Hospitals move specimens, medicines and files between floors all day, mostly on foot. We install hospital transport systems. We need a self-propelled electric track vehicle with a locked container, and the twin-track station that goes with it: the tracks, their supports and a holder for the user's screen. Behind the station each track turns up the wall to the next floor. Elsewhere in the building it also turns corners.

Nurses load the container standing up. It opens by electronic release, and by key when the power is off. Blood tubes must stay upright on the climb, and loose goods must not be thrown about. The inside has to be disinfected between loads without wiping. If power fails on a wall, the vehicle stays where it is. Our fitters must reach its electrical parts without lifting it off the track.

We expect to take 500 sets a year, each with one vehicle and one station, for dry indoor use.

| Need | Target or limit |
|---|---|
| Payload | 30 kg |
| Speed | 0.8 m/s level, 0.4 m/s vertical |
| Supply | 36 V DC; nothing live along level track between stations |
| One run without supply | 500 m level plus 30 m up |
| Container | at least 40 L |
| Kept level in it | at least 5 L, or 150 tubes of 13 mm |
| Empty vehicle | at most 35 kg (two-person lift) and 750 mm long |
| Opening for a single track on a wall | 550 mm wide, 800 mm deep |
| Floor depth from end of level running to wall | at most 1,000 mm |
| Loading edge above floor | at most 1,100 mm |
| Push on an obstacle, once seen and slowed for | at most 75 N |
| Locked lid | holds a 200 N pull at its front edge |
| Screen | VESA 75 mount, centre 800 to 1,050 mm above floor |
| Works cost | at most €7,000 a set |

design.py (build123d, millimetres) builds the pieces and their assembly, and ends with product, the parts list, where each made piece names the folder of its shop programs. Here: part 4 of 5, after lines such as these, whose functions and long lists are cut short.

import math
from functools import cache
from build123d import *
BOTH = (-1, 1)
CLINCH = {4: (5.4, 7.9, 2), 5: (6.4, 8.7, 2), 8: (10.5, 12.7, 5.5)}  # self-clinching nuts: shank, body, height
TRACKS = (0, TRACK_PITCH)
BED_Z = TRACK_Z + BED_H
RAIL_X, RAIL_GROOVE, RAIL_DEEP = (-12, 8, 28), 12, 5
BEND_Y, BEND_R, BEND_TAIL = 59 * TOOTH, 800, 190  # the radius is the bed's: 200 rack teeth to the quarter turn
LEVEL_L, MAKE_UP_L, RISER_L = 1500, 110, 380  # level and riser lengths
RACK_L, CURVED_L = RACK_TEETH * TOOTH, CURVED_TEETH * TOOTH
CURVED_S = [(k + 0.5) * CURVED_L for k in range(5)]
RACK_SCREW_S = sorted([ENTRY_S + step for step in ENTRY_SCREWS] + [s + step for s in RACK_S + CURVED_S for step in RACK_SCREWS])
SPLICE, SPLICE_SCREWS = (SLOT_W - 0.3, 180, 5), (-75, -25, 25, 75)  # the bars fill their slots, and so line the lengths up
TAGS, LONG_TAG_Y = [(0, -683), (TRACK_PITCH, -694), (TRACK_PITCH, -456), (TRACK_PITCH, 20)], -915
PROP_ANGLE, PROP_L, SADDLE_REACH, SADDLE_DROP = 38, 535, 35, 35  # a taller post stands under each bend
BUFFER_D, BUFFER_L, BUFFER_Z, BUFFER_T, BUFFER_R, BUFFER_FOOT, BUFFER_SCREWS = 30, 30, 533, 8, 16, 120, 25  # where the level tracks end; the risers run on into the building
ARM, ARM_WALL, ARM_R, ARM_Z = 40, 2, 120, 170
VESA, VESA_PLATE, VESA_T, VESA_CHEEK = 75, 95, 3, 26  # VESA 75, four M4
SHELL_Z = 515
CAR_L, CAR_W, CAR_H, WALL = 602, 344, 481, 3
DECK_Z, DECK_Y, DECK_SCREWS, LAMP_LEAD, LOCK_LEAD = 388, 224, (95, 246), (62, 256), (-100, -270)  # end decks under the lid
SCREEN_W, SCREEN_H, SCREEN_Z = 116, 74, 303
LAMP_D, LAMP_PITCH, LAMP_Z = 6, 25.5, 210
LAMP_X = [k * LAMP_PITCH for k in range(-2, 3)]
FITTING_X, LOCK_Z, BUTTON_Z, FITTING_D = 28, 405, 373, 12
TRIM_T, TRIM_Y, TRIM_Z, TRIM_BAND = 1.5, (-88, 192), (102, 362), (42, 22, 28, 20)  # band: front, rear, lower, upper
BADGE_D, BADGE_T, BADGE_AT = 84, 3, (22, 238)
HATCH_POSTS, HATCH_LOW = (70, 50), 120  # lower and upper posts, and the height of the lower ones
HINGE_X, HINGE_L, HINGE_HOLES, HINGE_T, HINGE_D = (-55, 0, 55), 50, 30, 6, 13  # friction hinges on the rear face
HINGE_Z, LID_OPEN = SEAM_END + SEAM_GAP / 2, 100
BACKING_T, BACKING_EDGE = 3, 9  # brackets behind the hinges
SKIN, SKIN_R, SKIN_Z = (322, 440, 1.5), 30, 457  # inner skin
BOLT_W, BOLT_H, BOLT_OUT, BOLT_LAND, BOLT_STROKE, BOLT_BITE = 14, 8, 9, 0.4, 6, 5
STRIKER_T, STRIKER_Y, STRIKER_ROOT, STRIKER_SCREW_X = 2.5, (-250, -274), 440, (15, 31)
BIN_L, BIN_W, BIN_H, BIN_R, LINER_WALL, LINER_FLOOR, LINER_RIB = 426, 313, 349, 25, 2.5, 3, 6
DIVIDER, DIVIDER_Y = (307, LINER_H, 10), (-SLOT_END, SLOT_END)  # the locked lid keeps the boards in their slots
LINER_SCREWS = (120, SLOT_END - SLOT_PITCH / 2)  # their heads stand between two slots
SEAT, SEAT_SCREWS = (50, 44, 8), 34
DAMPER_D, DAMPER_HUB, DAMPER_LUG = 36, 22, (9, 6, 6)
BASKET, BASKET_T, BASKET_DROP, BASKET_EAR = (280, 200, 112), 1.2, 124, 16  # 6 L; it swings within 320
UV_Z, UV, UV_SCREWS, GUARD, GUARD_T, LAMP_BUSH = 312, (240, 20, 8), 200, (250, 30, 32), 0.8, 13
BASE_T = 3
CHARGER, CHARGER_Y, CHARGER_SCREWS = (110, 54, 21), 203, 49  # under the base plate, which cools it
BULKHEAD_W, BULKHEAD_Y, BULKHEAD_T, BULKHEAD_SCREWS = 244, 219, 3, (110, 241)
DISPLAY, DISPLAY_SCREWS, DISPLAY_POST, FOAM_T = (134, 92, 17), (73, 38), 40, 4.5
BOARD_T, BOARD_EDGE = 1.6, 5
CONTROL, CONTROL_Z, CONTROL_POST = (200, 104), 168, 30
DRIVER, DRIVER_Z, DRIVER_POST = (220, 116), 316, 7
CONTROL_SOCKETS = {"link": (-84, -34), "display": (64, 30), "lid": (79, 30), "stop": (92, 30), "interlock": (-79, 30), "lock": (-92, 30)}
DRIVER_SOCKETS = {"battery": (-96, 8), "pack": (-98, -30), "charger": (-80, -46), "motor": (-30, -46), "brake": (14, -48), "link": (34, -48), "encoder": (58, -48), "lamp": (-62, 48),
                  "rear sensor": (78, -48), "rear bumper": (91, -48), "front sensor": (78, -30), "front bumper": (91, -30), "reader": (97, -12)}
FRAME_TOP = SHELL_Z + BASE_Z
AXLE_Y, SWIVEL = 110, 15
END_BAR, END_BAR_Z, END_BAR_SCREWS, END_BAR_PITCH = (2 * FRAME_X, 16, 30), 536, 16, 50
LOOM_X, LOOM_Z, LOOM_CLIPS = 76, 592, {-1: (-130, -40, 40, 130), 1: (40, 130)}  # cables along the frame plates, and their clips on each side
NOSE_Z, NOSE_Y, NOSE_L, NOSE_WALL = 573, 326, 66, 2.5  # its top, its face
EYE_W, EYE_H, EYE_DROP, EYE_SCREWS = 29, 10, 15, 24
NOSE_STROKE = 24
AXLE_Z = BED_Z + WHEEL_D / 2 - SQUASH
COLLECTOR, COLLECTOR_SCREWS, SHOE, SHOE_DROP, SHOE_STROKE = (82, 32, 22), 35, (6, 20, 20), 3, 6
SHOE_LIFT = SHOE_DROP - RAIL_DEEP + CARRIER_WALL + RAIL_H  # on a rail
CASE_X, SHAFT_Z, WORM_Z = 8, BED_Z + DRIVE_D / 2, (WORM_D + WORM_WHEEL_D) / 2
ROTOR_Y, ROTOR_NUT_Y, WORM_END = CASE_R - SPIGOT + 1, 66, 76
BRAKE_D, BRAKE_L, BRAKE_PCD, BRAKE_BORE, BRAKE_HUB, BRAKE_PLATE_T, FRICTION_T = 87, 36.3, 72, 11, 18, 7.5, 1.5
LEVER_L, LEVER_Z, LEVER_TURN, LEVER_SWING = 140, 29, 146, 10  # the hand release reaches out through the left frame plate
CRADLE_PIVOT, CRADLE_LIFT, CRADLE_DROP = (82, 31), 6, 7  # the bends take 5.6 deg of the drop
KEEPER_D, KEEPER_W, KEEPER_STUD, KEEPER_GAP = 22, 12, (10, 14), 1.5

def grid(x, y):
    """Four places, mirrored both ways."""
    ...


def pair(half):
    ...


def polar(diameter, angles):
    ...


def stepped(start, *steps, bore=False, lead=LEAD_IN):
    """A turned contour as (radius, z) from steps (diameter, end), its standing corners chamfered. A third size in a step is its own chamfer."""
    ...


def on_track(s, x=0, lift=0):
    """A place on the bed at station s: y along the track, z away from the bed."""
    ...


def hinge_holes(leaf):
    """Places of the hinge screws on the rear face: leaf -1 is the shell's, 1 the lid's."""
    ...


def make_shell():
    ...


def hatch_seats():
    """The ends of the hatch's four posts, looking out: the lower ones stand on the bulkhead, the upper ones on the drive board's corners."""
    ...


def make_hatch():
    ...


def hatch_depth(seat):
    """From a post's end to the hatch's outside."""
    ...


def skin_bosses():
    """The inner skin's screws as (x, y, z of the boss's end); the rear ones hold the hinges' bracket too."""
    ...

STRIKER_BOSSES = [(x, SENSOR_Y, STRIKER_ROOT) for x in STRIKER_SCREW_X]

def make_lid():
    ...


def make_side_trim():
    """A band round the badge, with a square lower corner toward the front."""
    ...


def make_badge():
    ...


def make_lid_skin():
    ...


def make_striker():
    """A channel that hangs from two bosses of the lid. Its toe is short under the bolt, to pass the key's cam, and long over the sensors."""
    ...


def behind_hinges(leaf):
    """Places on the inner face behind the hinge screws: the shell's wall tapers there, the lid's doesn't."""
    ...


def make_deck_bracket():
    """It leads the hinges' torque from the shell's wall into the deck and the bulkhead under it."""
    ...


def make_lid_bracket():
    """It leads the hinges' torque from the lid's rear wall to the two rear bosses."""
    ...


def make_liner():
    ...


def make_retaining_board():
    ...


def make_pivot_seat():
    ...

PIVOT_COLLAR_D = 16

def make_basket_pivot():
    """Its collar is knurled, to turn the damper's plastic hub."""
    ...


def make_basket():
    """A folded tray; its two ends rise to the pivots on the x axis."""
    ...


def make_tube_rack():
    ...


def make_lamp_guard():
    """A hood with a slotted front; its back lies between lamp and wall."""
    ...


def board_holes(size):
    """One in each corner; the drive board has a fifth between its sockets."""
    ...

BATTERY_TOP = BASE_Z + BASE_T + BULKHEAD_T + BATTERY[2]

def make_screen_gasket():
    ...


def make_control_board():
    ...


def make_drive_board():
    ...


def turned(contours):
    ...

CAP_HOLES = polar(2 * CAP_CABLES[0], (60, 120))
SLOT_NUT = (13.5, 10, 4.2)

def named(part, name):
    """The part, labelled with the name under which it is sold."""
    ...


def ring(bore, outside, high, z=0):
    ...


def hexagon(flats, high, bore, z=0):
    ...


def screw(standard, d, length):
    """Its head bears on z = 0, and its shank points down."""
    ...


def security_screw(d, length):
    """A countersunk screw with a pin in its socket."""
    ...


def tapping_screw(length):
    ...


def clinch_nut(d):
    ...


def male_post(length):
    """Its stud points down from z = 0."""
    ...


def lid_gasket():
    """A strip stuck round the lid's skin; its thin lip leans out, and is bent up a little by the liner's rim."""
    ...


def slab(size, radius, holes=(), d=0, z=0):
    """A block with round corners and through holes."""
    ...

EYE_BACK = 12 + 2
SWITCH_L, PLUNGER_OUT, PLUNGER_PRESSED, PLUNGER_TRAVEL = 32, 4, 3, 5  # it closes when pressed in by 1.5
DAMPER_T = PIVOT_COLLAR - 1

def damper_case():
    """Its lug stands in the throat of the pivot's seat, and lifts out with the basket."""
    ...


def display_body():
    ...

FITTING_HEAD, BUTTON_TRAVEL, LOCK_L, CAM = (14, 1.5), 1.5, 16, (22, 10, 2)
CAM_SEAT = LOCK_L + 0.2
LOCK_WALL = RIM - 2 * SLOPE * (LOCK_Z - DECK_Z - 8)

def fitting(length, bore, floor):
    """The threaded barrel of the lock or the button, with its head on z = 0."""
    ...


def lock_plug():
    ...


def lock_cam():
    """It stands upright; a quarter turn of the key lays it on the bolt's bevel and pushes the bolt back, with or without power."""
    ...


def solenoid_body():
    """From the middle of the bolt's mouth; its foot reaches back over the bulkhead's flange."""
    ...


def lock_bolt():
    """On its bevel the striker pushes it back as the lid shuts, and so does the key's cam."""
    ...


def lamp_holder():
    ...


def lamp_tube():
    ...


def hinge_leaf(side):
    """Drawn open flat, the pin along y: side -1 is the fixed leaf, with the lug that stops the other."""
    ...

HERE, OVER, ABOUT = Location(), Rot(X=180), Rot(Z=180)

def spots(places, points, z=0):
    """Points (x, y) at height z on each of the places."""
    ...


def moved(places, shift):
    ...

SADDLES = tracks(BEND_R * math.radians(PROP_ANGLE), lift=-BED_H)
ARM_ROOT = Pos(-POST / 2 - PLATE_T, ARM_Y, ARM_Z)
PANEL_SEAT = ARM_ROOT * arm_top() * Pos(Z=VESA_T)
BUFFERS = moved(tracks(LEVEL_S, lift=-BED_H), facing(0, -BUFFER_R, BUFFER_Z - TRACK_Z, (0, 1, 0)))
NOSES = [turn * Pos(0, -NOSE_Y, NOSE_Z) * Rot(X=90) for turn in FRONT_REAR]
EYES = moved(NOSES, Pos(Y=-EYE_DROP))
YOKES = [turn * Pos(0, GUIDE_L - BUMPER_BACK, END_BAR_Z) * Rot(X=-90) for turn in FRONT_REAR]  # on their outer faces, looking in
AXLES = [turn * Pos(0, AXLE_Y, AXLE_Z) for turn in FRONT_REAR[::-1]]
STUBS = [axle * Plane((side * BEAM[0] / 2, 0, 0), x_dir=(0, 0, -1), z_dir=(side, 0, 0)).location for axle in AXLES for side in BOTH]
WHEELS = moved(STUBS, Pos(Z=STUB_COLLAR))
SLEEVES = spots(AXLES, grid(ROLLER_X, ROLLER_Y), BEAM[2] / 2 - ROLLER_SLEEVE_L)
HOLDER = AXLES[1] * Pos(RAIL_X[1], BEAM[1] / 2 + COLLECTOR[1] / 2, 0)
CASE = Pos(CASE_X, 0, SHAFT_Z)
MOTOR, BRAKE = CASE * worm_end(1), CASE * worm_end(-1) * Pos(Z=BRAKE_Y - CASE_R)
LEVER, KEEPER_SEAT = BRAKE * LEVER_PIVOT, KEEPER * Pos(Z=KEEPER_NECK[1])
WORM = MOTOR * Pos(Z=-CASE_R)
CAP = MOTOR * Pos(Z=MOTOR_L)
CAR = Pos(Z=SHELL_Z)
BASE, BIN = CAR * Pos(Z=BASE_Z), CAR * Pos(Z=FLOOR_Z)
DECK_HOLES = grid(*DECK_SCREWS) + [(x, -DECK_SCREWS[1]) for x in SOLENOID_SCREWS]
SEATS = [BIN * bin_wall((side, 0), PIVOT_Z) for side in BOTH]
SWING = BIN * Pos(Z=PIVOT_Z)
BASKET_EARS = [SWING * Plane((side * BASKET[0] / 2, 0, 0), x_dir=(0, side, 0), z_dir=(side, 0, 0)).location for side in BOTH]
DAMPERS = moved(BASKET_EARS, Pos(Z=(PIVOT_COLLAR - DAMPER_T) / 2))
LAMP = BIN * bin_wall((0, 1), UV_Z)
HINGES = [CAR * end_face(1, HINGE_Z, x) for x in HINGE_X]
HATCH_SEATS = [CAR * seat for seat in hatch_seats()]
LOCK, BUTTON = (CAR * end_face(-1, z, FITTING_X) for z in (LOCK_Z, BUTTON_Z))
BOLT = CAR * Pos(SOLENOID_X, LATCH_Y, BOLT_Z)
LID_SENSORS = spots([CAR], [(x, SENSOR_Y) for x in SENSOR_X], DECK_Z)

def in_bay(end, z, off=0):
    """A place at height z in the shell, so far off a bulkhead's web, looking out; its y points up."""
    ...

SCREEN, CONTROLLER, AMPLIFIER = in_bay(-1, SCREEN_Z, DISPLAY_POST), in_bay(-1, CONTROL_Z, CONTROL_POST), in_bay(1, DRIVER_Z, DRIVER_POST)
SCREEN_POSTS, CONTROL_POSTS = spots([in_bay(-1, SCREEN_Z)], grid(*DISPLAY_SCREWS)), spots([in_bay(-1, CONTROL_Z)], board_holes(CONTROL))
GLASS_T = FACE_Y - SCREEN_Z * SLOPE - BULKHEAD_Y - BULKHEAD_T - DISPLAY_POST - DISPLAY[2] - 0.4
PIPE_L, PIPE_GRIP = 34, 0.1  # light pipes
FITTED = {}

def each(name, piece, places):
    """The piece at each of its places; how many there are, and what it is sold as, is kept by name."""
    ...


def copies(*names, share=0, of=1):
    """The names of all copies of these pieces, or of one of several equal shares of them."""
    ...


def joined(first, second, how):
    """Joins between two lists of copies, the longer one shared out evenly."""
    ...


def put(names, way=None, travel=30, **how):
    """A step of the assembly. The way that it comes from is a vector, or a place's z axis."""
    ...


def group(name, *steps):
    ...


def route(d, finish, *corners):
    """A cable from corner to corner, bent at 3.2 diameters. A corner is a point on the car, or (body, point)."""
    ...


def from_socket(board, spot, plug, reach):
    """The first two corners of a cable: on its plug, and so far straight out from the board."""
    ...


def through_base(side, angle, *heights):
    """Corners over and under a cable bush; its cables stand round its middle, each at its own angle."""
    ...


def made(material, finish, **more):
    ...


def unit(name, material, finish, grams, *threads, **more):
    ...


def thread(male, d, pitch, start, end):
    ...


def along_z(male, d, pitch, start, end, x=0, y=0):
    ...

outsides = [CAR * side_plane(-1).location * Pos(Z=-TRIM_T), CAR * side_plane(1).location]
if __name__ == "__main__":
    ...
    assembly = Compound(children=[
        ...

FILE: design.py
        *each("Drive board", make_drive_board(), [AMPLIFIER]),  # Drive board
        *each("Driver post", named(ring(3, 4.2, DRIVER_POST + BULKHEAD_T), "STANDOFF M3x10"), spots([AMPLIFIER], board_holes(DRIVER), -DRIVER_POST - BULKHEAD_T)),  # Driver post
        *each("Driver screw", screw("ISO7380", 3, 6), spots([AMPLIFIER], [hole for hole in board_holes(DRIVER) if hole[1] < 0], BOARD_T)),  # Driver screw
        *each("Lower hatch post", hexagon(5.5, HATCH_POSTS[0], 3), moved(HATCH_SEATS[:2], Pos(Z=-HATCH_POSTS[0]))),  # Lower hatch post
        *each("Post foot screw", screw("ISO7380", 3, 8), moved(HATCH_SEATS[:2], Pos(Z=-HATCH_POSTS[0] - BULKHEAD_T) * OVER)),  # Post foot screw
        *each("Upper hatch post", male_post(HATCH_POSTS[1]), moved(HATCH_SEATS[2:], Pos(Z=-HATCH_POSTS[1]))),  # Upper hatch post
        *each("Hatch", make_hatch(), [CAR]),  # Hatch
        *each("Hatch screw", screw("ISO7380", 3, 12), [CAR * seat * Pos(Z=hatch_depth(seat)) for seat in hatch_seats()]),  # Hatch screw
        *each("Control board", make_control_board(), [CONTROLLER]),  # Control board
        *each("Control post", hexagon(5.5, CONTROL_POST, 3), CONTROL_POSTS),  # Control post
        *each("Control screw", screw("ISO7380", 3, 6), spots([CONTROLLER], board_holes(CONTROL), BOARD_T)),  # Control screw
        *each("Display", display_body(), [SCREEN]),  # Display
        *each("Display glass", slab((SCREEN_W - 0.6, SCREEN_H - 0.6, GLASS_T), 2), [SCREEN * Pos(Z=DISPLAY[2])]),  # Display glass
        *each("Screen gasket", make_screen_gasket(), [SCREEN * Pos(Z=DISPLAY[2])]),  # Screen gasket
        *each("Display post", hexagon(5.5, DISPLAY_POST, 3), SCREEN_POSTS),  # Display post
        *each("Display screw", screw("ISO7380", 3, 8), spots([SCREEN], grid(*DISPLAY_SCREWS), 2)),  # Display screw
        *each("Web screw", screw("ISO7380", 3, 8), moved(CONTROL_POSTS + SCREEN_POSTS, Pos(Z=-BULKHEAD_T) * OVER)),  # Web screw
        *each("Shell", make_shell(), [CAR]),  # Shell
        *each("Side trim", make_side_trim(), outsides),  # Side trim
        *each("Badge", make_badge(), [outsides[0] * Pos(*BADGE_AT, TRIM_T - BADGE_T), outsides[1] * Pos(*BADGE_AT)]),  # Badge
        *each("Light pipe", turned((stepped(0, (LAMP_D + PIPE_GRIP, PIPE_L)), None)), spots([in_bay(-1, LAMP_Z, CONTROL_POST + 4)], [(x, 0) for x in LAMP_X])),  # Light pipe
        *each("Stop button", fitting(18, 9.2, -1 - BUTTON_TRAVEL), [BUTTON]),  # Stop button
        *each("Button cap", turned((stepped(-1, (9, FITTING_HEAD[1] + 0.3), lead=0.3), None)), [BUTTON]),  # Button cap
        *each("Button nut", hexagon(14, 3, FITTING_D), [BUTTON * Pos(Z=-WALL) * OVER]),  # Button nut
        *each("Lock barrel", fitting(LOCK_L, 8.1, None), [LOCK]),  # Lock barrel
        *each("Lock plug", lock_plug(), [LOCK * Rot(Z=-90)]),  # Lock plug
        *each("Lock cam", lock_cam(), [LOCK * Rot(Z=-90)]),  # Lock cam
        *each("Cam screw", screw("ISO7380", 3, 6), [LOCK * Pos(Z=-CAM_SEAT - CAM[2]) * OVER]),  # Cam screw
        *each("Lock nut", hexagon(14, 3, FITTING_D), [LOCK * Pos(Z=-LOCK_WALL) * OVER]),  # Lock nut
        *each("Solenoid", solenoid_body(), [BOLT]),  # Solenoid
        *each("Lock bolt", lock_bolt(), [BOLT]),  # Lock bolt
        *each("Solenoid screw", screw("ISO7380", 4, 12), spots([CAR], DECK_HOLES[4:], DECK_Z + WALL + 2)),  # Solenoid screw
        *each("Lid sensor", turned((stepped(-22.5, (8, 7.5)), None)), LID_SENSORS),  # Lid sensor
        *each("Sensor nut", hexagon(13, 3, 8), moved(LID_SENSORS, Pos(Z=WALL)) + moved(LID_SENSORS, OVER)),  # Sensor nut
        *each("Liner", make_liner(), [BIN]),  # Liner
        *each("Liner screw", screw("ISO7380", 5, 16), spots([BIN], grid(*LINER_SCREWS))),  # Liner screw
        *each("Pivot seat", make_pivot_seat(), SEATS),  # Pivot seat
        *each("Seat screw", screw("ISO7380", 4, 10), moved(spots(SEATS, pair(SEAT_SCREWS / 2), -LINER_WALL), OVER)),  # Seat screw
        *each("Lamp guard", make_lamp_guard(), [LAMP]),  # Lamp guard
        *each("Lamp holder", lamp_holder(), [LAMP * Pos(Z=GUARD_T)]),  # Lamp holder
        *each("Lamp tube", lamp_tube(), [LAMP * Pos(Z=GUARD_T)]),  # Lamp tube
        *each("Lamp screw", screw("ISO7380", 4, 10), moved(spots([LAMP], pair(UV_SCREWS / 2), -LINER_WALL), OVER)),  # Lamp screw
        *each("Retaining board", make_retaining_board(), [BIN * Pos(0, y + DIVIDER[2] / 2) * Rot(X=90) for y in DIVIDER_Y]),  # Retaining board
        *each("Basket", make_basket(), [SWING]),  # Basket
        *each("Basket pivot", make_basket_pivot(), BASKET_EARS),  # Basket pivot
        *each("Damper hub", ring(PIVOT_COLLAR_D, DAMPER_HUB, DAMPER_T), DAMPERS),  # Damper hub
        *each("Damper case", damper_case(), DAMPERS),  # Damper case
        *each("Basket screw", screw("ISO7380", 5, 12), moved(BASKET_EARS, Pos(Z=-BASKET_T) * OVER)),  # Basket screw
        *each("Tube rack", make_tube_rack(), [SWING * Pos(Z=BASKET_T - BASKET_DROP)]),  # Tube rack
        *each("Lid", make_lid(), [CAR]),  # Lid
        *each("Lid skin", make_lid_skin(), [CAR * Pos(Z=SKIN_Z)]),  # Lid skin
        *each("Lid gasket", lid_gasket(), [CAR * Pos(Z=SKIN_Z)]),  # Lid gasket
        *each("Striker", make_striker(), [CAR]),  # Striker
        *each("Striker screw", tapping_screw(13), [CAR * Pos(x, y, z - STRIKER_T) * OVER for x, y, z in STRIKER_BOSSES]),  # Striker screw
        *each("Skin screw", tapping_screw(13), moved(spots([CAR], [boss[:2] for boss in skin_bosses()], SKIN_Z), OVER)),  # Skin screw
        *each("Fixed leaf", hinge_leaf(-1), moved(HINGES, Rot(Z=90))),  # Fixed leaf
        *each("Moving leaf", hinge_leaf(1), moved(HINGES, Rot(Z=90))),  # Moving leaf
        *each("Deck bracket", make_deck_bracket(), [CAR]),  # Deck bracket
        *each("Lid bracket", make_lid_bracket(), [CAR]),  # Lid bracket
        *each("Hinge nut", clinch_nut(5), [CAR * place * Pos(Z=-BACKING_T) * OVER for leaf in BOTH for place in behind_hinges(leaf)]),  # Hinge nut
        *each("Hinge screw", security_screw(5, 16), [CAR * hole * Pos(Z=HINGE_T) for leaf in BOTH for hole in hinge_holes(leaf)]),  # Hinge screw
    ])

    track = post = made("aluminium 6063-T6", "anodised aluminium")
    plate, zinc, black = made("aluminium 5052-H32", "aluminium"), made("mild steel S235", "zinc steel"), made("steel DC01", "black paint")
    alloy, stainless, arm = made("aluminium 6061-T6", "aluminium"), made("stainless steel 304", "stainless steel"), made("mild steel S235", "#8f9086 paint")
    pin, acetal, spring = made("steel C45", "blackened steel"), made("acetal (POM)", "white plastic"), made("spring steel", "zinc steel")
    teal = made("ABS", "#48b0b4 plastic")
    tyre_compound, nylon = made("TPU", "#c8781e plastic"), made("PA6-GF30", "black plastic")
    own = {
        "Post": post, "Bend post": post, "Foot plate": zinc, "Head plate": zinc, "Foot cover": made("ABS", "#b4b4b8 plastic"), "Bend saddle": zinc,
        "Level track": track, "Track bend": track, "Make-up track": track, "Riser track": track, "Splice bar": zinc, "Wall bracket": zinc, "Joint bracket": zinc, "Buffer bracket": made("structural steel S355", "zinc steel"),
        "Entry rack": nylon, "Rack": nylon, "Curved rack": nylon, "Rail carrier": made("PVC", "#c4c4c4 plastic"), "Conductor rail": made("copper", "tin"),
        "Arm foot": arm, "Station arm": arm, "Screen plate": arm,
        "Frame plate": black, "Bolster": alloy, "End bar": {**alloy, "threads": [thread(False, 12, 1, (0, -END_BAR[1] / 2, 0), (0, END_BAR[1] / 2, 0))]}, "Nose": made("ABS", "#d0d0cc plastic"), "Nose spring": spring,
        "Bumper bar": alloy, "Nose guide": made("stainless steel 303", "stainless steel"), "Nose yoke": zinc, "Keeper block": alloy,
        "Axle beam": alloy, "Kingpin": made("alloy steel 42CrMo4", "blackened steel"), "Roller carrier": zinc, "Kingpin spacer": alloy, "Stub axle": pin, "Wheel hub": alloy, "Wheel tyre": tyre_compound,
        "Roller sleeve": made("stainless steel 303", "stainless steel"), "Guide roller": acetal,
        "Cradle": made("structural steel S355", "black paint"), "Cradle pin": made("stainless steel 303", "stainless steel"), "Cradle spring": spring, "Gear case": alloy, "Gear cover": alloy,
        "Output shaft": made("alloy steel 42CrMo4", "steel"), "Seal sleeve": made("stainless steel 420", "steel"),
        "Pinion": pin, "Drive hub": alloy, "Drive tyre": tyre_compound,
        "Rotor hub": alloy, "Motor housing": alloy, "Motor cap": alloy, "Brake plate": made("steel C45", "steel"),
        "Base plate": plate, "Front bulkhead": plate, "Rear bulkhead": plate, "Battery strap": plate,
        "Drive board": made("FR4", "green"), "Control board": made("FR4", "green"), "Screen gasket": made("foam", "black foam"),
        "Shell": teal, "Hatch": teal, "Side trim": made("ABS", "#a09c9c plastic"), "Badge": made("acrylic", "white plastic"),
        "Liner": made("PP", "#e4e4e0 plastic"), "Pivot seat": acetal, "Lamp guard": stainless, "Retaining board": made("PP", "white plastic"),
        "Basket": stainless, "Basket pivot": made("stainless steel 303", "stainless steel"), "Tube rack": made("PP", "white plastic"),
        "Lid": made("ABS", "#8a8a88 plastic"), "Lid skin": plate, "Striker": stainless, "Deck bracket": plate, "Lid bracket": plate,
    }

    motor = "frameless torque motor 85 x 23, bore 51, 2.4 N m, Hall sensors, wound for 3000 rpm at 36 V"
    brake = "spring-applied brake 4 N m, 36 V 20 W, bore 11, 87 x 36.3, with hand release"
    reducer = "matched worm reducer set, 40 mm centres, module 2, 15:1, 40 N m: ground worm shaft, throated CuSn12Ni wheel on a steel hub, ends and bore finished to order"
    keeper, damper = "stud track roller 22 x 12, M10 x 14, needle bearing, sealed", "hollow-shaft viscous rotary damper 36 x 7.2, bore 16, 0.2 N m at 20 rpm"
    hinge = "torque hinge 50 x 50, 2.5 N m, stop at 100 deg, for M5"
    panel, display = "touch panel computer, 212 x 142 lit, 24 V 15 W, VESA 75", "serial touch display, 116 x 74 lit, 12 V 3 W"
    collector, switch = "three-pole sprung current collector 48 V 20 A, stroke 6", "plunger limit switch M12 x 1, normally open, 48 V 1 A"
    button, lock = "panel push button 12 mm, latching, normally closed, 36 V 2 A", "cam lock 12 x 16, cam 22, 2 keys"
    bolt, lamp = "solenoid latch bolt 12 V 20 W pulsed, stroke 6, 12 N, sprung out without power", "UV-C lamp 12 V 6 W with its ballast in the holder"
    slot_nut_m6 = unit("slot nut for slot 8, M6, steel", "mild steel", "zinc steel", 4.5, along_z(False, 6, 1, 1.6, -SLOT_NUT[2]))
    plastic_bush = lambda size, grams: unit(f"flanged plain bush {size}, plastic", "filled PA6", "dark grey plastic", grams)
    brass_post = lambda length: unit(f"hexagon standoff M3 x {length}, female-female, brass", "brass", "brass", length / 5, along_z(False, 3, 0.5, 0, 10), along_z(False, 3, 0.5, length, length - 10))
    thin_nut = lambda name, d, pitch: unit(name, "brass", "nickel", 1.5, along_z(False, d, pitch, 0, 3))
    units = {
        "Post nut": slot_nut_m6, "Track nut": slot_nut_m6, "Bracket nut": slot_nut_m6, "Earth nut": slot_nut_m6,
        "Buffer": unit("rubber buffer 30 x 30, M8 stud", "rubber on a steel plate", "black rubber", 45, along_z(True, 8, 1.25, 0, -20)),
        "Track tag": unit("RFID tag for metal, 54 x 32, self-adhesive", "ABS", "white plastic", 4),
        "Station tag": unit("RFID edge tag for metal, 85 long, self-adhesive", "ABS", "white plastic", 16),
        "Earth clamp": unit("earthing clamp for slot 8, to 16 mm2", "brass", "nickel", 16),
        "Panel socket": unit("M12 panel socket, 8 pins, 30 V 2 A", "brass", "nickel", 14, along_z(True, 12, 1, 0, -8)), "Socket nut": thin_nut("panel nut M12 x 1", 12, 1),
        "Station panel": unit(panel, "aluminium", "#3c3c3c paint", 1500, *[along_z(False, 4, 0.7, 0, 8, x, y) for x, y in grid(VESA / 2, VESA / 2)]),
        "Panel glass": unit(panel, "glass", "#e8eaf8 plastic", 75),
        "Frame nut": unit("self-clinching nut M8", "steel", "zinc steel", 3.5, along_z(False, 8, 1.25, CLINCH[8][2], -0.9)),
        "Tag reader": unit("RFID reader 13.56 MHz, 12 V 1 W, serial", "PBT", "black plastic", 40),
        "Guide bush": plastic_bush("10 x 12 x 7, flange 18", 0.6), "Kingpin bush": plastic_bush("12 x 14 x 12, flange 20", 0.9), "Cradle bush": plastic_bush("10 x 12 x 7, flange 18", 0.6),
        "Kingpin washer": unit("large washer ISO7093 M8, 24 x 2, zinc steel", "steel", "zinc steel", 6.2),
        "Distance sensor": unit("infrared distance sensor 5 V 0.2 W, 0.1 to 1.5 m", "ABS", "black plastic", 6),
        "Bumper switch": unit(switch, "brass", "nickel", 20, along_z(True, 12, 1, -PLUNGER_OUT - SWITCH_L, -PLUNGER_OUT)), "Switch plunger": unit(switch, "stainless steel", "stainless steel", 3),
        "Wheel circlip": unit("shaft circlip DIN 471 10 x 1", "spring steel", "blackened steel", 0.4, flexible=True),
        "Brake circlip": unit("shaft circlip DIN 471 11 x 1", "spring steel", "blackened steel", 0.4, flexible=True),
        "Collector": unit(collector, "PA6-GF30", "black plastic", 70), "Collector shoe": unit(collector, "copper-graphite", "copper", 12),
        "Shaft seal": unit("rotary shaft seal 20 x 30 x 7, type A, NBR", "rubber", "black rubber", 6), "Worm seal": unit("rotary shaft seal 12 x 22 x 7, type A, NBR", "rubber", "black rubber", 4.1),
        "Worm shaft": unit(reducer, "case-hardened steel 16MnCr5", "steel", 208, along_z(True, 10, 1.5, WORM_END, ROTOR_NUT_Y + 2)), "Worm wheel": unit(reducer, "bronze on steel", "bronze", 390),
        "Keeper stud": unit(keeper, "bearing steel", "steel", 26, along_z(True, KEEPER_STUD[0], 1.5, 0, KEEPER_STUD[1])), "Keeper roller": unit(keeper, "bearing steel", "steel", 19),
        "Shaft key": unit("parallel key DIN6885 A 5 x 5 x 16", "steel C45", "steel", 2.9), "Worm key": unit("parallel key DIN6885 A 4 x 4 x 16", "steel C45", "steel", 1.9),
        "Wheel shim": unit("support ring 15 x 21 x 1.5, DIN 988", "steel", "steel", 2), "Rotor shim": unit("shim ring 12 x 18 x 1, DIN 988", "steel", "steel", 1.1),
        "Motor stator": unit(motor, "laminated silicon steel", "steel", 291), "Motor windings": unit(motor, "copper, potted", "copper", 174), "Motor rotor": unit(motor, "steel ring with neodymium magnets", "nickel", 191),
        "Encoder": unit("on-axis magnetic encoder module 5 V, 4096 steps", "FR4", "green", 2), "Encoder magnet": unit("disc magnet 6 x 4, N35SH, diametrically magnetised", "neodymium", "nickel", 0.85),
        "Brake body": unit(brake, "mild steel S235", "zinc steel", 613), "Brake armature": unit(brake, "mild steel S235", "steel", 207), "Brake disc": unit(brake, "steel hub, aluminium disc with linings", "black", 80),
        "Brake lever": unit(brake, "mild steel S235", "zinc steel", 59), "Friction plate": unit("friction plate 86 x 1.5 for a 4 N m spring-applied brake", "stainless steel", "stainless steel", 61),
        "Charger": unit("lithium-ion charger module, 30 to 42 V in, 41 V 4 A out, constant current and voltage, reverse blocking, inhibit input", "aluminium, potted", "aluminium", 210),
        "Damper case": unit(damper, "PC", "black plastic", 6), "Damper hub": unit(damper, "acetal (POM)", "white plastic", 2),
        "Lid gasket": unit("self-adhesive silicone lip seal 13 x 4.5, 1.45 m, 3 N a metre to close", "silicone", "grey rubber", 16),
        "Hinge screw": unit("countersunk security screw M5 x 16, pin-in-socket, A2", "stainless steel 304", "stainless steel", 2.9, along_z(True, 5, 0.8, -3.1, -16)),
        "Cable bush": unit("nylon snap bushing, hole 32, bore 29.6, panel 3", "PA6", "black plastic", 1.6, flexible=True),
        "Lamp bush": unit("nylon snap bushing, hole 13, bore 10.6, panel 3", "PA6", "black plastic", 0.5, flexible=True),
        "Cap bush": unit("nylon snap bushing, hole 10, bore 7.6, panel 4", "PA6", "black plastic", 0.3, flexible=True),

        "Cable clip": unit("self-adhesive cable clip for 3 to 6 mm", "PA6", "black plastic", 0.8), "Strap pad": unit("self-adhesive foam tape 20 x 3, 180 long", "foam", "black foam", 1.5),
        "Battery": unit("lithium-ion battery pack 36 V 8 Ah 25 A, with protection board and thermistor", "cells in a plastic case", "#2850a0 plastic", 1900),
        "Control post": brass_post(CONTROL_POST), "Display post": brass_post(DISPLAY_POST), "Lower hatch post": brass_post(HATCH_POSTS[0]),
        "Upper hatch post": unit("male-female hexagon standoff M3 x 50 + 6, brass", "brass", "brass", 10, along_z(True, 3, 0.5, 0, -6), along_z(False, 3, 0.5, HATCH_POSTS[1], HATCH_POSTS[1] - 10)),
        "Display": unit(display, "steel and glass", "black plastic", 190), "Display glass": unit(display, "glass", "#e4f0fa plastic", 60),
        "Light pipe": unit("press-in light pipe with crush ribs, 34 long, for a 6 mm hole, smoked", "PC", "#20282c plastic", 1.1),
        "Stop button": unit(button, "stainless steel 304", "stainless steel", 5, along_z(True, 12, 0.75, 0, -18)), "Button cap": unit(button, "stainless steel 304", "stainless steel", 0.8), "Button nut": thin_nut("panel nut M12 x 0.75", 12, 0.75),
        "Lock barrel": unit(lock, "zinc die-cast", "chrome", 7, along_z(True, 12, 1, 0, -LOCK_L)), "Lock plug": unit(lock, "zinc die-cast", "chrome", 6, along_z(False, 3, 0.5, -CAM_SEAT - CAM[2], 7.5 - CAM_SEAT - CAM[2])),
        "Lock cam": unit("cam 22 for a 12 mm cam lock", "steel", "zinc steel", 3), "Lock nut": thin_nut("panel nut M12 x 1", 12, 1),
        "Solenoid": unit(bolt, "steel", "zinc steel", 130), "Lock bolt": unit(bolt, "stainless steel", "stainless steel", 31),
        "Lid sensor": unit("inductive proximity switch M8 x 1, 12 V 0.2 A, 3 mm on all metals, flush, normally open", "brass", "nickel", 8, along_z(True, 8, 1, -22.5, 7.5)), "Sensor nut": thin_nut("panel nut M8 x 1", 8, 1),
        "Lamp holder": unit(lamp, "aluminium", "aluminium", 90, *[along_z(False, 4, 0.7, 0, UV[2], x) for x, _ in pair(UV_SCREWS / 2)]), "Lamp tube": unit(lamp, "quartz glass", "clear", 25),
        "Fixed leaf": unit(hinge, "zinc die-cast", "#8a8a88 paint", 70), "Moving leaf": unit(hinge, "zinc die-cast", "#8a8a88 paint", 49),
    }
    pieces = {name: {"folder": name.lower().replace(" ", "_").replace("-", "_"), **own[name]} if name in own else units.get(name, {"bought": sold_as}) for name, (_, sold_as) in FITTED.items()}

    ends, quarters = ("front", "rear"), range(4)
    on_axle = ("Axle beam", "Kingpin", "Roller carrier", "Carrier screw", "Kingpin spacer", "Kingpin washer", "Kingpin nut", "Stub axle", "Wheel inner ring", "Wheel circlip", "Roller sleeve", "Roller screw")
    moving = {
        "cradle": copies("Cradle", "Cradle bush", "Keeper block", "Keeper screw", "Keeper stud", "Gear case", "Case screw", "Gear cover", "Cover seal", "Cover screw", "Shaft seal", "Shaft outer ring", "Worm outer ring", "Motor housing", "Housing screw", "Motor stator",
                         "Motor windings", "Motor cap", "Cap bush", "Cap screw", "Encoder", "Encoder screw", "Brake plate", "Worm seal", "Brake plate screw", "Friction plate", "Brake armature", "Brake body", "Brake screw"),
        "keeper": ["Keeper roller-1"], "release": ["Brake lever-1"],
        "drive shaft": copies("Output shaft", "Shaft inner ring", "Shaft key", "Worm wheel", "Wheel shim", "Seal sleeve", "Pinion", "Drive hub", "Drive tyre", "Shaft washer", "Shaft nut"),
        "rotor": copies("Worm shaft", "Worm inner ring", "Worm key", "Rotor shim", "Rotor hub", "Motor rotor", "Rotor washer", "Rotor nut", "Encoder magnet", "Brake disc", "Brake circlip"),
        "front axle": copies(*on_axle, share=0, of=2),
        "rear axle": copies(*on_axle, share=1, of=2) + copies("Collector", "Collector screw"),
        **{f"shoe {k + 1}": [shoe] for k, shoe in enumerate(copies("Collector shoe"))},
        **{f"wheel {k + 1}": copies("Wheel hub", "Wheel tyre", "Wheel outer ring", share=k, of=4) for k in quarters},
        **{f"roller {k + 1}": [roller] for k, roller in enumerate(copies("Guide roller"))},
        **{f"{end} nose": copies("Nose", "Bumper bar", "Nose screw", "Nose guide", "Nose yoke", "Yoke nut", "Distance sensor", "Sensor screw", share=k, of=2) for k, end in enumerate(ends)},
        **{f"{end} plunger": [f"Switch plunger-{k + 1}"] for k, end in enumerate(ends)},
        "lid": copies("Lid", "Lid skin", "Lid gasket", "Striker", "Striker screw", "Skin screw", "Lid bracket", "Moving leaf") + copies("Hinge nut", "Hinge screw", share=1, of=2),
        "bolt": ["Lock bolt-1"], "cam": copies("Lock plug", "Lock cam", "Cam screw"), "stop": ["Button cap-1"],
        "basket": copies("Basket", "Basket pivot", "Damper hub", "Basket screw", "Tube rack"),
    }
    every = copies(*FITTED)
    station, on_car = every[:every.index("Frame plate-1")], every[every.index("Frame plate-1"):]
    bodies = {"station": station, "car": [copy for copy in on_car if not any(copy in body for body in moving.values())], **moving}

    X, Y, Z = (1, 0, 0), (0, 1, 0), (0, 0, 1)
    LEFT, NEAR, BELOW = (-1, 0, 0), (0, -1, 0), (0, 0, -1)
    joint = lambda name, kind, on, at, axis, **more: {"name": name, "type": kind, "on": on, "moves": name, "at": list(at), "axis": list(axis), **more}
    travel, hinge_pin = (BUFFERS[0].position.Y + BUFFER_L + NOSE_Y, BEND_Y - AXLE_Y), (HINGES[0] * Pos(Z=HINGE_D / 2)).position
    joints = [
        {**joint("travel", "slide", "station", (0, 0, AXLE_Z), Y, range=travel), "moves": "car"},
        joint("cradle", "hinge", "car", (0, CRADLE_PIVOT[0], SHAFT_Z + CRADLE_PIVOT[1]), X, range=[-CRADLE_LIFT, CRADLE_DROP]),
        joint("drive shaft", "hinge", "cradle", CASE.position, X),
        joint("rotor", "hinge", "cradle", WORM.position, Y),
        joint("keeper", "hinge", "cradle", KEEPER_SEAT.position, X),
        joint("release", "hinge", "cradle", LEVER.position, -LEVER.y_axis.direction, range=[0, LEVER_SWING]),
        *[joint(f"{end} axle", "hinge", "car", axle.position, Z, range=[-SWIVEL, SWIVEL]) for end, axle in zip(ends, AXLES)],
        *[joint(f"wheel {k + 1}", "hinge", f"{ends[k // 2]} axle", wheel.position, X) for k, wheel in enumerate(WHEELS)],
        *[joint(f"roller {k + 1}", "hinge", f"{ends[k // 4]} axle", sleeve.position, Z) for k, sleeve in enumerate(SLEEVES)],
        *[joint(f"shoe {k + 1}", "slide", "rear axle", (x, HOLDER.position.Y, AXLE_Z), Z, range=[-SHOE_LIFT, SHOE_STROKE - SHOE_LIFT]) for k, x in enumerate(RAIL_X)],
        *[joint(f"{end} nose", "slide", "car", yoke.position, yoke.z_axis.direction, range=[0, NOSE_STROKE]) for end, yoke in zip(ends, YOKES)],
        *[joint(f"{end} plunger", "slide", "car", yoke.position, yoke.z_axis.direction, range=[PLUNGER_PRESSED - PLUNGER_TRAVEL, PLUNGER_PRESSED]) for end, yoke in zip(ends, YOKES)],
        joint("bolt", "slide", "car", BOLT.position, LEFT, range=[0, BOLT_STROKE]),
        joint("cam", "hinge", "car", LOCK.position, LOCK.z_axis.direction, range=[0, 90], after={"bolt": BOLT_STROKE}, holds_by=["Lock plug-1", "Lock barrel-1"]),
        joint("stop", "slide", "car", BUTTON.position, -BUTTON.z_axis.direction, range=[0, BUTTON_TRAVEL]),
        joint("lid", "hinge", "car", hinge_pin, LEFT, range=[0, LID_OPEN], after={"bolt": BOLT_STROKE}, holds_by=["Moving leaf-1", "Fixed leaf-1"]),
        joint("basket", "hinge", "car", SWING.position, X, lifts_off=True),
    ]

    left_clips, right_clips = copies("Cable clip")[:len(LOOM_CLIPS[-1])], copies("Cable clip")[len(LOOM_CLIPS[-1]):]
    (riser_carriers, station_carriers), (riser_rails, station_rails) = ((copies(name)[:-len(RAIL_X)], copies(name)[-len(RAIL_X):]) for name in ("Rail carrier", "Conductor rail"))

    def post_steps():
        return [put(["Post", "Bend post"]), put("Foot plate", BELOW), put("Foot screw", BELOW), put("Foot cover", Z, PROP_L + 20), put("Post nut", Z, PROP_L), put("Head plate", Z), put("Head screw", Z)]

    def track_steps():
        brackets = lambda name, k: copies(name, share=k, of=3)
        at_bend, on_level = copies("Track nut")[-4:], copies("Track nut")[:-4]
        splices = [copies("Splice bar", share=k, of=2) for k in (0, 1)]
        back = {"at": [0, BEND_Y, BED_Z + BEND_R], "axis": X, "angle": -PROP_ANGLE}
        steps = [put("Bend saddle", NEAR), put("Post screw", NEAR),
                 group("bends", put("Track bend"), put(brackets("Bracket nut", 0), NEAR, BEND_TAIL + 20, turn=back), put(at_bend, NEAR, BEND_TAIL), put(splices[1], Z, SPLICE[1])),
                 put("@bends", Z, 100), put(copies("Bracket screw", share=0, of=2), SADDLES[0] * OVER, 15),
                 group("levels", put("Level track"), put(on_level + brackets("Bracket nut", 2) + copies("Earth nut"), NEAR, LEVEL_L), put(splices[0], Y, SPLICE[1])),
                 put("@levels", NEAR, SPLICE[1]), put("Track screw", BELOW), put("Splice screw", BELOW, 15), put(station_carriers, Z), put(station_rails, Z),
                 put("Make-up track", Z, SPLICE[1]),
                 group("risers", put("Riser track"), put(brackets("Bracket nut", 1), Z, RISER_L), put("Wall bracket", Y), put(copies("Bracket screw", share=1, of=2), Y, 15), put(riser_carriers, NEAR), put(riser_rails, NEAR)),
                 put("@risers", Z, SPLICE[1]), put("Joint bracket", Y), put("Joint screw", Y, 15), put("Entry rack", Z), put(copies("Rack", share=0, of=4), Z)]
        steps += [put(copies("Curved rack", share=k, of=len(CURVED_S)), on_track(s - CURVED_L / 2)) for k, s in enumerate(CURVED_S)]
        steps += [put(copies("Rack", share=k, of=4), NEAR) for k in (1, 2, 3)]
        steps += [put(copies("Rack screw", share=k, of=len(RACK_SCREW_S)), on_track(s), 20) for k, s in enumerate(RACK_SCREW_S)]
        return steps + [put("Track tag", Z), put("Station tag", Z), put("Earth clamp", LEFT), put("Earth screw", LEFT),
                        group("arm", put("Station arm"), put("Arm foot", X), put("Screen plate", PANEL_SEAT), put("Panel socket", BELOW), put("Socket nut", path=[[0, 0, ARM / 2 - 4], [ARM, 0, 0]]),
                              put(["Station panel", "Panel glass"], PANEL_SEAT), put("Panel screw", PANEL_SEAT * OVER, 15)),
                        put("@arm", LEFT, 60), put("Arm screw", LEFT, 15)]

    def wheel_steps(k):
        inner, outer = (copies(name, share=k, of=4) for name in ("Wheel inner ring", "Wheel outer ring"))
        return [group(f"wheel {k + 1}", put(f"Wheel hub-{k + 1}"), put(f"Wheel tyre-{k + 1}", STUBS[k]), put([inner[0], outer[0]], STUBS[k] * OVER), put([inner[1], outer[1]], STUBS[k])),
                put(f"Stub axle-{k + 1}", STUBS[k]), put(f"@wheel {k + 1}", STUBS[k]), put(f"Wheel circlip-{k + 1}", STUBS[k], 10)]

    def axle_steps(k):
        mine = lambda name: copies(name, share=k, of=2)
        collector_steps = [put(["Collector", "Collector shoe"], Y), put("Collector screw", Y, 50)] if k else []
        return group(f"{ends[k]} axle", put(mine("Axle beam")), put(mine("Kingpin"), BELOW, 110), *wheel_steps(2 * k), *wheel_steps(2 * k + 1), *collector_steps,
                     group(f"{ends[k]} rollers", put(mine("Roller carrier")), put(mine("Guide roller"), BELOW), put(mine("Roller sleeve"), BELOW), put(mine("Roller screw"), BELOW)),
                     put(f"@{ends[k]} rollers", Z, 90), put(mine("Carrier screw"), Z), put(mine("Kingpin spacer"), Z, 90),
                     group(f"{ends[k]} bolster", put(mine("Bolster")), put(f"Kingpin bush-{k + 1}", BELOW), put(f"Kingpin bush-{k + 3}", Z)),
                     put(f"@{ends[k]} bolster", Z, 60), put(mine("Kingpin washer"), Z), put(mine("Kingpin nut"), Z))

    def nose_steps(k):
        mine, out, inward = lambda name: copies(name, share=k, of=2), NOSES[k], YOKES[k]
        bar = lambda n, way: [put(f"End bar-{2 * k + n + 1}"), put(copies("Guide bush", share=2 * k + n, of=4), way)]
        return group(f"{ends[k]} bumper", put(mine("Bumper bar")), put(mine("Nose guide"), inward), put(mine("Nose spring"), inward, 160),
                     group(f"{ends[k]} outer bar", *bar(0, out)), put(f"@{ends[k]} outer bar", inward, 100),
                     group(f"{ends[k]} inner bar", *bar(1, inward), put(mine("Bumper switch") + mine("Switch plunger"), out, 40), put(mine("Switch nut"), out)), put(f"@{ends[k]} inner bar", inward, 60),
                     put(mine("Nose yoke"), inward), put(mine("Yoke nut"), inward),
                     group(f"{ends[k]} nose", put(mine("Nose")), put(mine("Distance sensor"), inward, 70), put(mine("Sensor screw"), inward, 70)),
                     put(f"@{ends[k]} nose", out, 80), put(mine("Nose screw"), Z, 15))

    def drive_steps():
        bearing = lambda name, k: [f"{name} inner ring-{k}", f"{name} outer ring-{k}"]
        return group("drive", put("Gear case"), put(bearing("Shaft", 1), X, 60), put("Shaft seal-1", LEFT),
                     group("shaft", put("Output shaft"), put("Shaft key-2", Z), put("Worm wheel", X, 80), put("Wheel shim", X, 70)), put("@shaft", X, 110),
                     group("cover", put("Gear cover"), put(bearing("Shaft", 2), LEFT), put("Shaft seal-2", X), put("Cover seal", LEFT)), put("@cover", X, 70), put("Cover screw", X),
                     put("Seal sleeve-1", LEFT, 50), put("Seal sleeve-2", X, 50), put(["Shaft key-1", "Shaft key-3"], Z, 10), put("Pinion", LEFT, 40),
                     group("drive wheel", put("Drive hub"), put("Drive tyre", X)), put("@drive wheel", X, 40),
                     put("Shaft washer-1", LEFT), put("Shaft washer-2", X), put("Shaft nut-1", LEFT), put("Shaft nut-2", X),
                     put("Worm shaft", Y, 130), put(bearing("Worm", 1), NEAR, 60), put(bearing("Worm", 2), Y, 60), put("Rotor shim", Y, 50), put("Worm key-1", Z, 10),
                     put("Motor housing", Y, 50), put("Housing screw", Y, 60), put(["Motor stator", "Motor windings"], Y, 50),
                     group("rotor", put("Rotor hub"), put("Motor rotor", Y)), put("@rotor", Y, 60), put("Rotor washer", Y), put("Rotor nut", Y), put("Encoder magnet", Y),
                     group("cap", put("Motor cap"), put("Encoder", NEAR), put("Encoder screw", NEAR), put("Cap bush", Y)), put("@cap", Y), put("Cap screw", Y),
                     group("brake plate", put("Brake plate"), put("Worm seal", NEAR)), put("@brake plate", NEAR, 50), put("Brake plate screw", NEAR), put("Worm key-2", Z, 10),
                     put("Friction plate", NEAR), put("Brake disc", NEAR), put("Brake circlip", NEAR, 10), put(["Brake armature", "Brake body", "Brake lever"], NEAR, 40), put("Brake screw", NEAR, 50),
                     put("Cradle", Z, 80), put("Case screw", Z), put("Cradle bush-1", LEFT), put("Cradle bush-2", X), put("Cradle pin-1", LEFT), put("Cradle pin-2", X),
                     group("keeper", put("Keeper block"), put(["Keeper stud", "Keeper roller"], LEFT)), put("@keeper", BELOW, 90), put("Keeper screw", LEFT))

    def frame_steps():
        side = lambda name, k: copies(name, share=k, of=2)
        fittings = [[put(right_clips, LEFT)], [put("Reader nut", X), put(left_clips, X)]]
        plates = [group(f"side {k + 1}", put(side("Frame plate", k)), put(side("Frame nut", k), BELOW), *fittings[k]) for k in (0, 1)]
        return [plates[0], put("@side 1"), drive_steps(), put("@drive", LEFT, 60), put("Pivot screw-2", X),
                axle_steps(0), put("@front axle", NEAR, 160), axle_steps(1), put("@rear axle", Y, 160), put(side("Bolster screw", 1), X),
                nose_steps(0), put("@front bumper", NEAR, 100), nose_steps(1), put("@rear bumper", Y, 100), put(side("End bar screw", 1), X),
                plates[1], put("@side 2", LEFT, 60),
                put(side("Bolster screw", 0) + side("End bar screw", 0) + ["Pivot screw-1"], LEFT), put("Tag reader", LEFT), put("Reader screw", LEFT),
                put("Cradle spring", Y, 120), put("Stop bolt", Z, 130), put("Stop nut-1", BELOW, 100), put("Stop nut-2", path=[[0, 0, -10], [3, -30, 0], [0, 0, -90]])]

    def container_steps():
        front_nuts, rear_nuts = copies("Deck nut")[:4], copies("Deck nut")[4:]
        half = lambda name, k: copies(name, share=k, of=2)
        return [group("base", put("Base plate"), put("Base nut", BELOW), put("Cable bush", Z), put("Charger nut", Z), put("Charger", BELOW), put("Charger screw", BELOW)), put("@base", Z), put("Base bolt", Z),
                group("rear bay", put("Rear bulkhead"), put(half("Bulkhead nut", 1), Z, 10), put(rear_nuts, BELOW, 10), put("Lamp bush-1", BELOW, 10), put("Strap nut", NEAR), put("Driver post", NEAR),
                      put("Lower hatch post", Y), put("Post foot screw", NEAR)),
                put("@rear bay", Z), put(["Bulkhead screw-2", "Bulkhead screw-4"], BELOW, 15),
                group("shell", put("Shell"), put(["Side trim-1", "Badge-1"], LEFT), put(["Side trim-2", "Badge-2"], X),
                      put(["Stop button", "Button cap"], BUTTON), put("Button nut", BUTTON * OVER), put("Lid sensor", BELOW), put(half("Sensor nut", 0), Z, 10), put(half("Sensor nut", 1), BELOW),
                      put(["Lock barrel", "Lock plug"], LOCK), put("Lock nut", LOCK * OVER), put("Lock cam", LOCK * OVER), put("Cam screw", LOCK * OVER),
                      group("front bay", put("Front bulkhead"), put(half("Bulkhead nut", 0), Z, 10), put(front_nuts, BELOW, 10), put(["Control post", "Display post"], NEAR), put("Web screw", Y),
                            put("Control board", NEAR), put("Control screw", NEAR), put(["Display", "Display glass"], NEAR), put("Display screw", NEAR), put("Screen gasket", NEAR)),
                      put("@front bay", path=[[0, 25, 0], [0, 0, -CAR_H]]), put(half("Deck screw", 0), Z), put(["Solenoid", "Lock bolt"], Z, 50), put("Solenoid screw", Z), put("Light pipe", NEAR, 40)),
                put("@shell", Z, CAR_H), group("deck bracket", put("Deck bracket"), put(half("Hinge nut", 0), NEAR, 10), put("Lamp bush-2", Z, 10)), put("@deck bracket", Z, 100),
                put(half("Deck screw", 1), Z), put(["Bulkhead screw-1", "Bulkhead screw-3"], BELOW, 15),
                put("Drive board", Y, 90), put("Driver screw", Y, 90), put("Upper hatch post", Y, 90), put("Battery", Y, 90),
                group("strap", put("Battery strap"), put("Strap pad", NEAR, 60)), put("@strap", Y, 90), put("Strap screw", Y, 90), put("Hatch", Y), put("Hatch screw", Y),
                group("bin", put("Liner"), put("Pivot seat-1", SEATS[0]), put("Pivot seat-2", SEATS[1]), put(half("Seat screw", 0), SEATS[0] * OVER), put(half("Seat screw", 1), SEATS[1] * OVER),
                      group("lamp", put("Lamp guard"), put(["Lamp holder", "Lamp tube"], X, GUARD[0])), put("@lamp", LAMP), put("Lamp screw", LAMP * OVER)),
                put("@bin", Z, BIN_H + 30), put("Liner screw", Z), put("Retaining board", Z, BIN_H),
                group("basket", put("Basket"), put("Basket pivot-1", LEFT), put("Basket pivot-2", X), put("Basket screw-1", X), put("Basket screw-2", LEFT),
                      put(["Damper hub-1", "Damper case-1"], LEFT), put(["Damper hub-2", "Damper case-2"], X), put("Tube rack", Z, 160)),
                put("@basket", Z, BIN_H),
                group("lid", put("Lid"), put("Striker", BELOW), put("Striker screw", BELOW, 50), group("lid bracket", put("Lid bracket"), put(half("Hinge nut", 1), NEAR, 10)), put("@lid bracket", BELOW, 70),
                      put("Lid skin", BELOW, 80), put("Skin screw", BELOW), put("Lid gasket", BELOW, 70),
                      put(["Moving leaf", "Fixed leaf"], HINGES[0]), put(half("Hinge screw", 1), HINGES[0])),
                put("@lid", Z, 100, aside={"Lock bolt-1": [-BOLT_STROKE, 0, 0]}), put(half("Hinge screw", 0), HINGES[0])]

    order = [group("posts", *post_steps()), put("@posts"), *track_steps(), group("car", *frame_steps(), *container_steps()), put("@car", NEAR, LEVEL_L + CAR_L / 2),
             put("Buffer bracket", NEAR, BUFFER_FOOT + 20), put("Buffer screw", BELOW), put("Buffer", Y), put("Buffer nut", NEAR)]

    # Screws and plain nuts in the car's metal are set with medium threadlocker; it is not listed as a join
    joins = [
        *joined("Foot cover", "Foot plate", "rests"), *joined(riser_carriers, "Riser track", "glue"), *joined(station_carriers, ["Level track-1"], "glue"), *joined("Conductor rail", "Rail carrier", "glue"),
        *joined("Track tag", [f"Level track-{TRACKS.index(x) + 1}" for x, _ in TAGS], "glue"), ["Station tag-1", "Level track-2", "glue"],
        ["Panel glass-1", "Station panel-1", "glue"], ["Station arm-1", "Arm foot-1", "weld"], ["Station arm-1", "Screen plate-1", "weld"],
        *joined("Frame nut", "Frame plate", "press"), *joined("Guide bush", "End bar", "press"), *joined("Nose guide", "Bumper bar", "press"),
        *joined("Reader nut", ["Frame plate-2"], "press"), *joined(right_clips, ["Frame plate-1"], "glue"), *joined(left_clips, ["Frame plate-2"], "glue"), *joined("Cap bush", "Motor cap", "snap"),
        *joined("Kingpin", "Axle beam", "press"), *joined("Stub axle", "Axle beam", "press"), *joined("Kingpin bush", 2 * ["Bolster-1", "Bolster-2"], "press"),
        *joined("Wheel tyre", "Wheel hub", "overmould"), *joined("Wheel outer ring", "Wheel hub", "press"), *joined("Wheel circlip", "Stub axle", "snap"),
        *joined("Cradle bush", "Cradle", "press"), *joined("Shaft seal", ["Gear case-1", "Gear cover-1"], "press"), *joined("Shaft outer ring", ["Gear case-1", "Gear cover-1"], "press"),
        *joined("Shaft inner ring", "Output shaft", "press"), *joined("Worm outer ring", "Gear case", "press"), *joined("Worm inner ring", "Worm shaft", "press"), ["Worm seal-1", "Brake plate-1", "press"],
        ["Worm wheel-1", "Output shaft-1", "press"], ["Pinion-1", "Output shaft-1", "press"], *joined("Charger nut", "Base plate", "press"), *joined("Damper hub", "Basket pivot", "press"),
        ["Drive tyre-1", "Drive hub-1", "overmould"], ["Motor rotor-1", "Rotor hub-1", "glue"], ["Motor stator-1", "Motor housing-1", "glue"], ["Encoder magnet-1", "Worm shaft-1", "glue"], ["Brake circlip-1", "Worm shaft-1", "snap"],
        *joined("Base nut", "Base plate", "press"), *joined("Cable bush", "Base plate", "snap"), *joined("Bulkhead nut", ["Front bulkhead-1", "Rear bulkhead-1"], "press"),
        *joined("Deck nut", 2 * ["Front bulkhead-1"] + ["Rear bulkhead-1"], "press"), *joined("Strap nut", "Rear bulkhead", "press"), *joined("Driver post", "Rear bulkhead", "press"),
        ["Screen gasket-1", "Display-1", "glue"], *joined("Side trim", "Shell", "glue"), *joined("Badge", "Shell", "glue"), *joined("Light pipe", "Shell", "press"),
        *joined("Retaining board", "Liner", "rests"), ["Tube rack-1", "Basket-1", "rests"], ["Lid gasket-1", "Lid skin-1", "glue"],
        ["Strap pad-1", "Battery strap-1", "glue"], *joined("Lamp bush", ["Rear bulkhead-1", "Deck bracket-1"], "snap"), *joined("Hinge nut", ["Deck bracket-1", "Lid bracket-1"], "press"),
    ]

    # Supply: the 36 V 8 Ah battery feeds the drive board through a 25 A fuse. The bus carries 10 A on the climb, which is made at 0.4 m/s, and 20 A at its peak.
    #   A resistor across the main relay fills the bus capacitors before it closes. The battery's plug, behind the hatch, isolates the car.
    # Charging: the 36 V rails (plus, minus, earth) at the station and in the risers reach the charger through the collector. It gives 4 A up to 41 V, through a 7.5 A fuse,
    #   and keeps the shoes dead between the rails. The processor reads the pack's thermistor, and can inhibit it. At 41 V the pack has 25 Wh of room; a descent feeds back 0.1 Wh a metre.
    #   The rails' feed and the track's earth wires belong to the building, and are left out
    # 12 V 3 A, from the drive board's converter: control board, display, reader, lid sensors, lock bolt, UV lamp and the relay's coil.
    # 5 V 1 A, from a regulator on each board: distance sensors, encoder, Hall sensors, and the processors' 3.3 V.
    # Motor: three-phase bridge on the drive board, 22 A a phase on the climb and 32 A at most, in 3 x 2.5 mm2 silicone wire.
    # Brake: its own transistor, on the bus; a 33 V clamp ends the coil's current, so that it closes in 30 ms. Encoder, Hall sensors and the winding's thermistor: one lead.
    # Stop circuit: lid sensor, stop button, front bumper and rear bumper lie in series, over the link cable, and feed the main relay's coil
    #   and the brake transistor's driver. When it opens, the bridge loses its supply and the brake closes. To back away, the processor bridges
    #   the bumper that trails; it cannot bridge lid or button. The second lid sensor enables the UV lamp.
    # Harness: every lead of the chassis goes up through a rear bush with its plug on, and is plugged in through the hatch; the motor's and the encoder's get their
    #   plug housings on the bench, once the motor's cap is on. The control board is wired before it goes into the shell; its link lies under the liner's left edge.
    # Station panel: 24 V 1 A and network from the building, through the socket under its arm.
    control = lambda name, reach=18: from_socket(CONTROLLER, CONTROL_SOCKETS[name], 7, reach)
    driver = lambda name, plug=7, reach=43.5: from_socket(AMPLIFIER, DRIVER_SOCKETS[name], plug, reach)
    at = lambda place, *shift: (place * Pos(*shift)).position
    cap_hole = lambda k, z: ("cradle", at(CAP, *CAP_HOLES[k], z))
    brake_lead = lambda reach: ("cradle", at(BRAKE, *polar(BRAKE_D + 2 * reach, [30])[0], 19))
    on_arm = lambda point: ("station", at(ARM_ROOT, *point))
    power, signal = "orange rubber", "grey rubber"
    in_nose = lambda k: [(f"{ends[k]} nose", at(EYES[k], (2 * k - 1) * 10, 0, z)) for z in (-NOSE_L / 2, -EYE_BACK)]
    at_switch = lambda k, z: [at(YOKES[k], 0, END_BAR_Z - up, -PLUNGER_OUT - SWITCH_L - back) for up, back in ((z, 10.5), (END_BAR_Z, 10.5), (END_BAR_Z, 0))]
    left_loom = lambda z, end: [(-LOOM_X, 225, z), (-LOOM_X, end, z)]
    eye_z, charger_z, floor_z = NOSE_Z - EYE_DROP, FRAME_TOP - 13, FRAME_TOP + BASE_T + 2.5
    cables = [
        route(6, "red rubber", *driver("battery", 16, 39), (88, 256, SHELL_Z + BATTERY_TOP)),
        route(3, signal, *driver("pack", 7, 18), (78, 242, SHELL_Z + BATTERY_TOP)),
        route(5, power, *driver("charger", 17), (118, 274, 715), *through_base(1, -90, 670, charger_z), (30, 255, charger_z), (30, CHARGER_Y + CHARGER[1] / 2, charger_z)),
        route(5, power, (35, CHARGER_Y - CHARGER[1] / 2, charger_z), (35, 156, charger_z), (58, 152, 565), (58, 150, 515), ("rear axle", (30, 140, 480)), ("rear axle", at(HOLDER, 22, 2, COLLECTOR[2] / 2))),
        route(7, power, *driver("motor", 15, 46.6), (100, 277, 700), *through_base(1, 130, 660, 582), (26, 215, 582), (26, 118, 582), cap_hole(1, 29), cap_hole(1, -3.7)),
        route(3, power, *driver("brake", 7, 48), (112, 286, 680), *through_base(1, 30, 650, 588), (LOOM_X, 225, 588), (LOOM_X, 165, LOOM_Z), (LOOM_X, -115, LOOM_Z), (LOOM_X - 6, -115, 555), brake_lead(22), brake_lead(0)),
        route(5, signal, *driver("link", 7, 24), (-105, 252, 766), (-143, 252, 720), (-143, 252, floor_z), (-155, 185, floor_z), (-155, -185, floor_z), (-138, -262, floor_z), (-122, -277, 649), *control("link", 23.5)[::-1]),
        route(4, signal, *driver("encoder"), (-106, 274, 715), *through_base(-1, 180, 670, 582), (-10, 215, 582), (-10, 107, 582), cap_hole(0, 18), cap_hole(0, -3.7)),
        route(3, signal, *driver("rear sensor"), (-112, 276, 725), *through_base(-1, 120, 670, 577), (-35, 250, 577), (-30, 195, 577), (-10, 195, eye_z), *in_nose(1)),
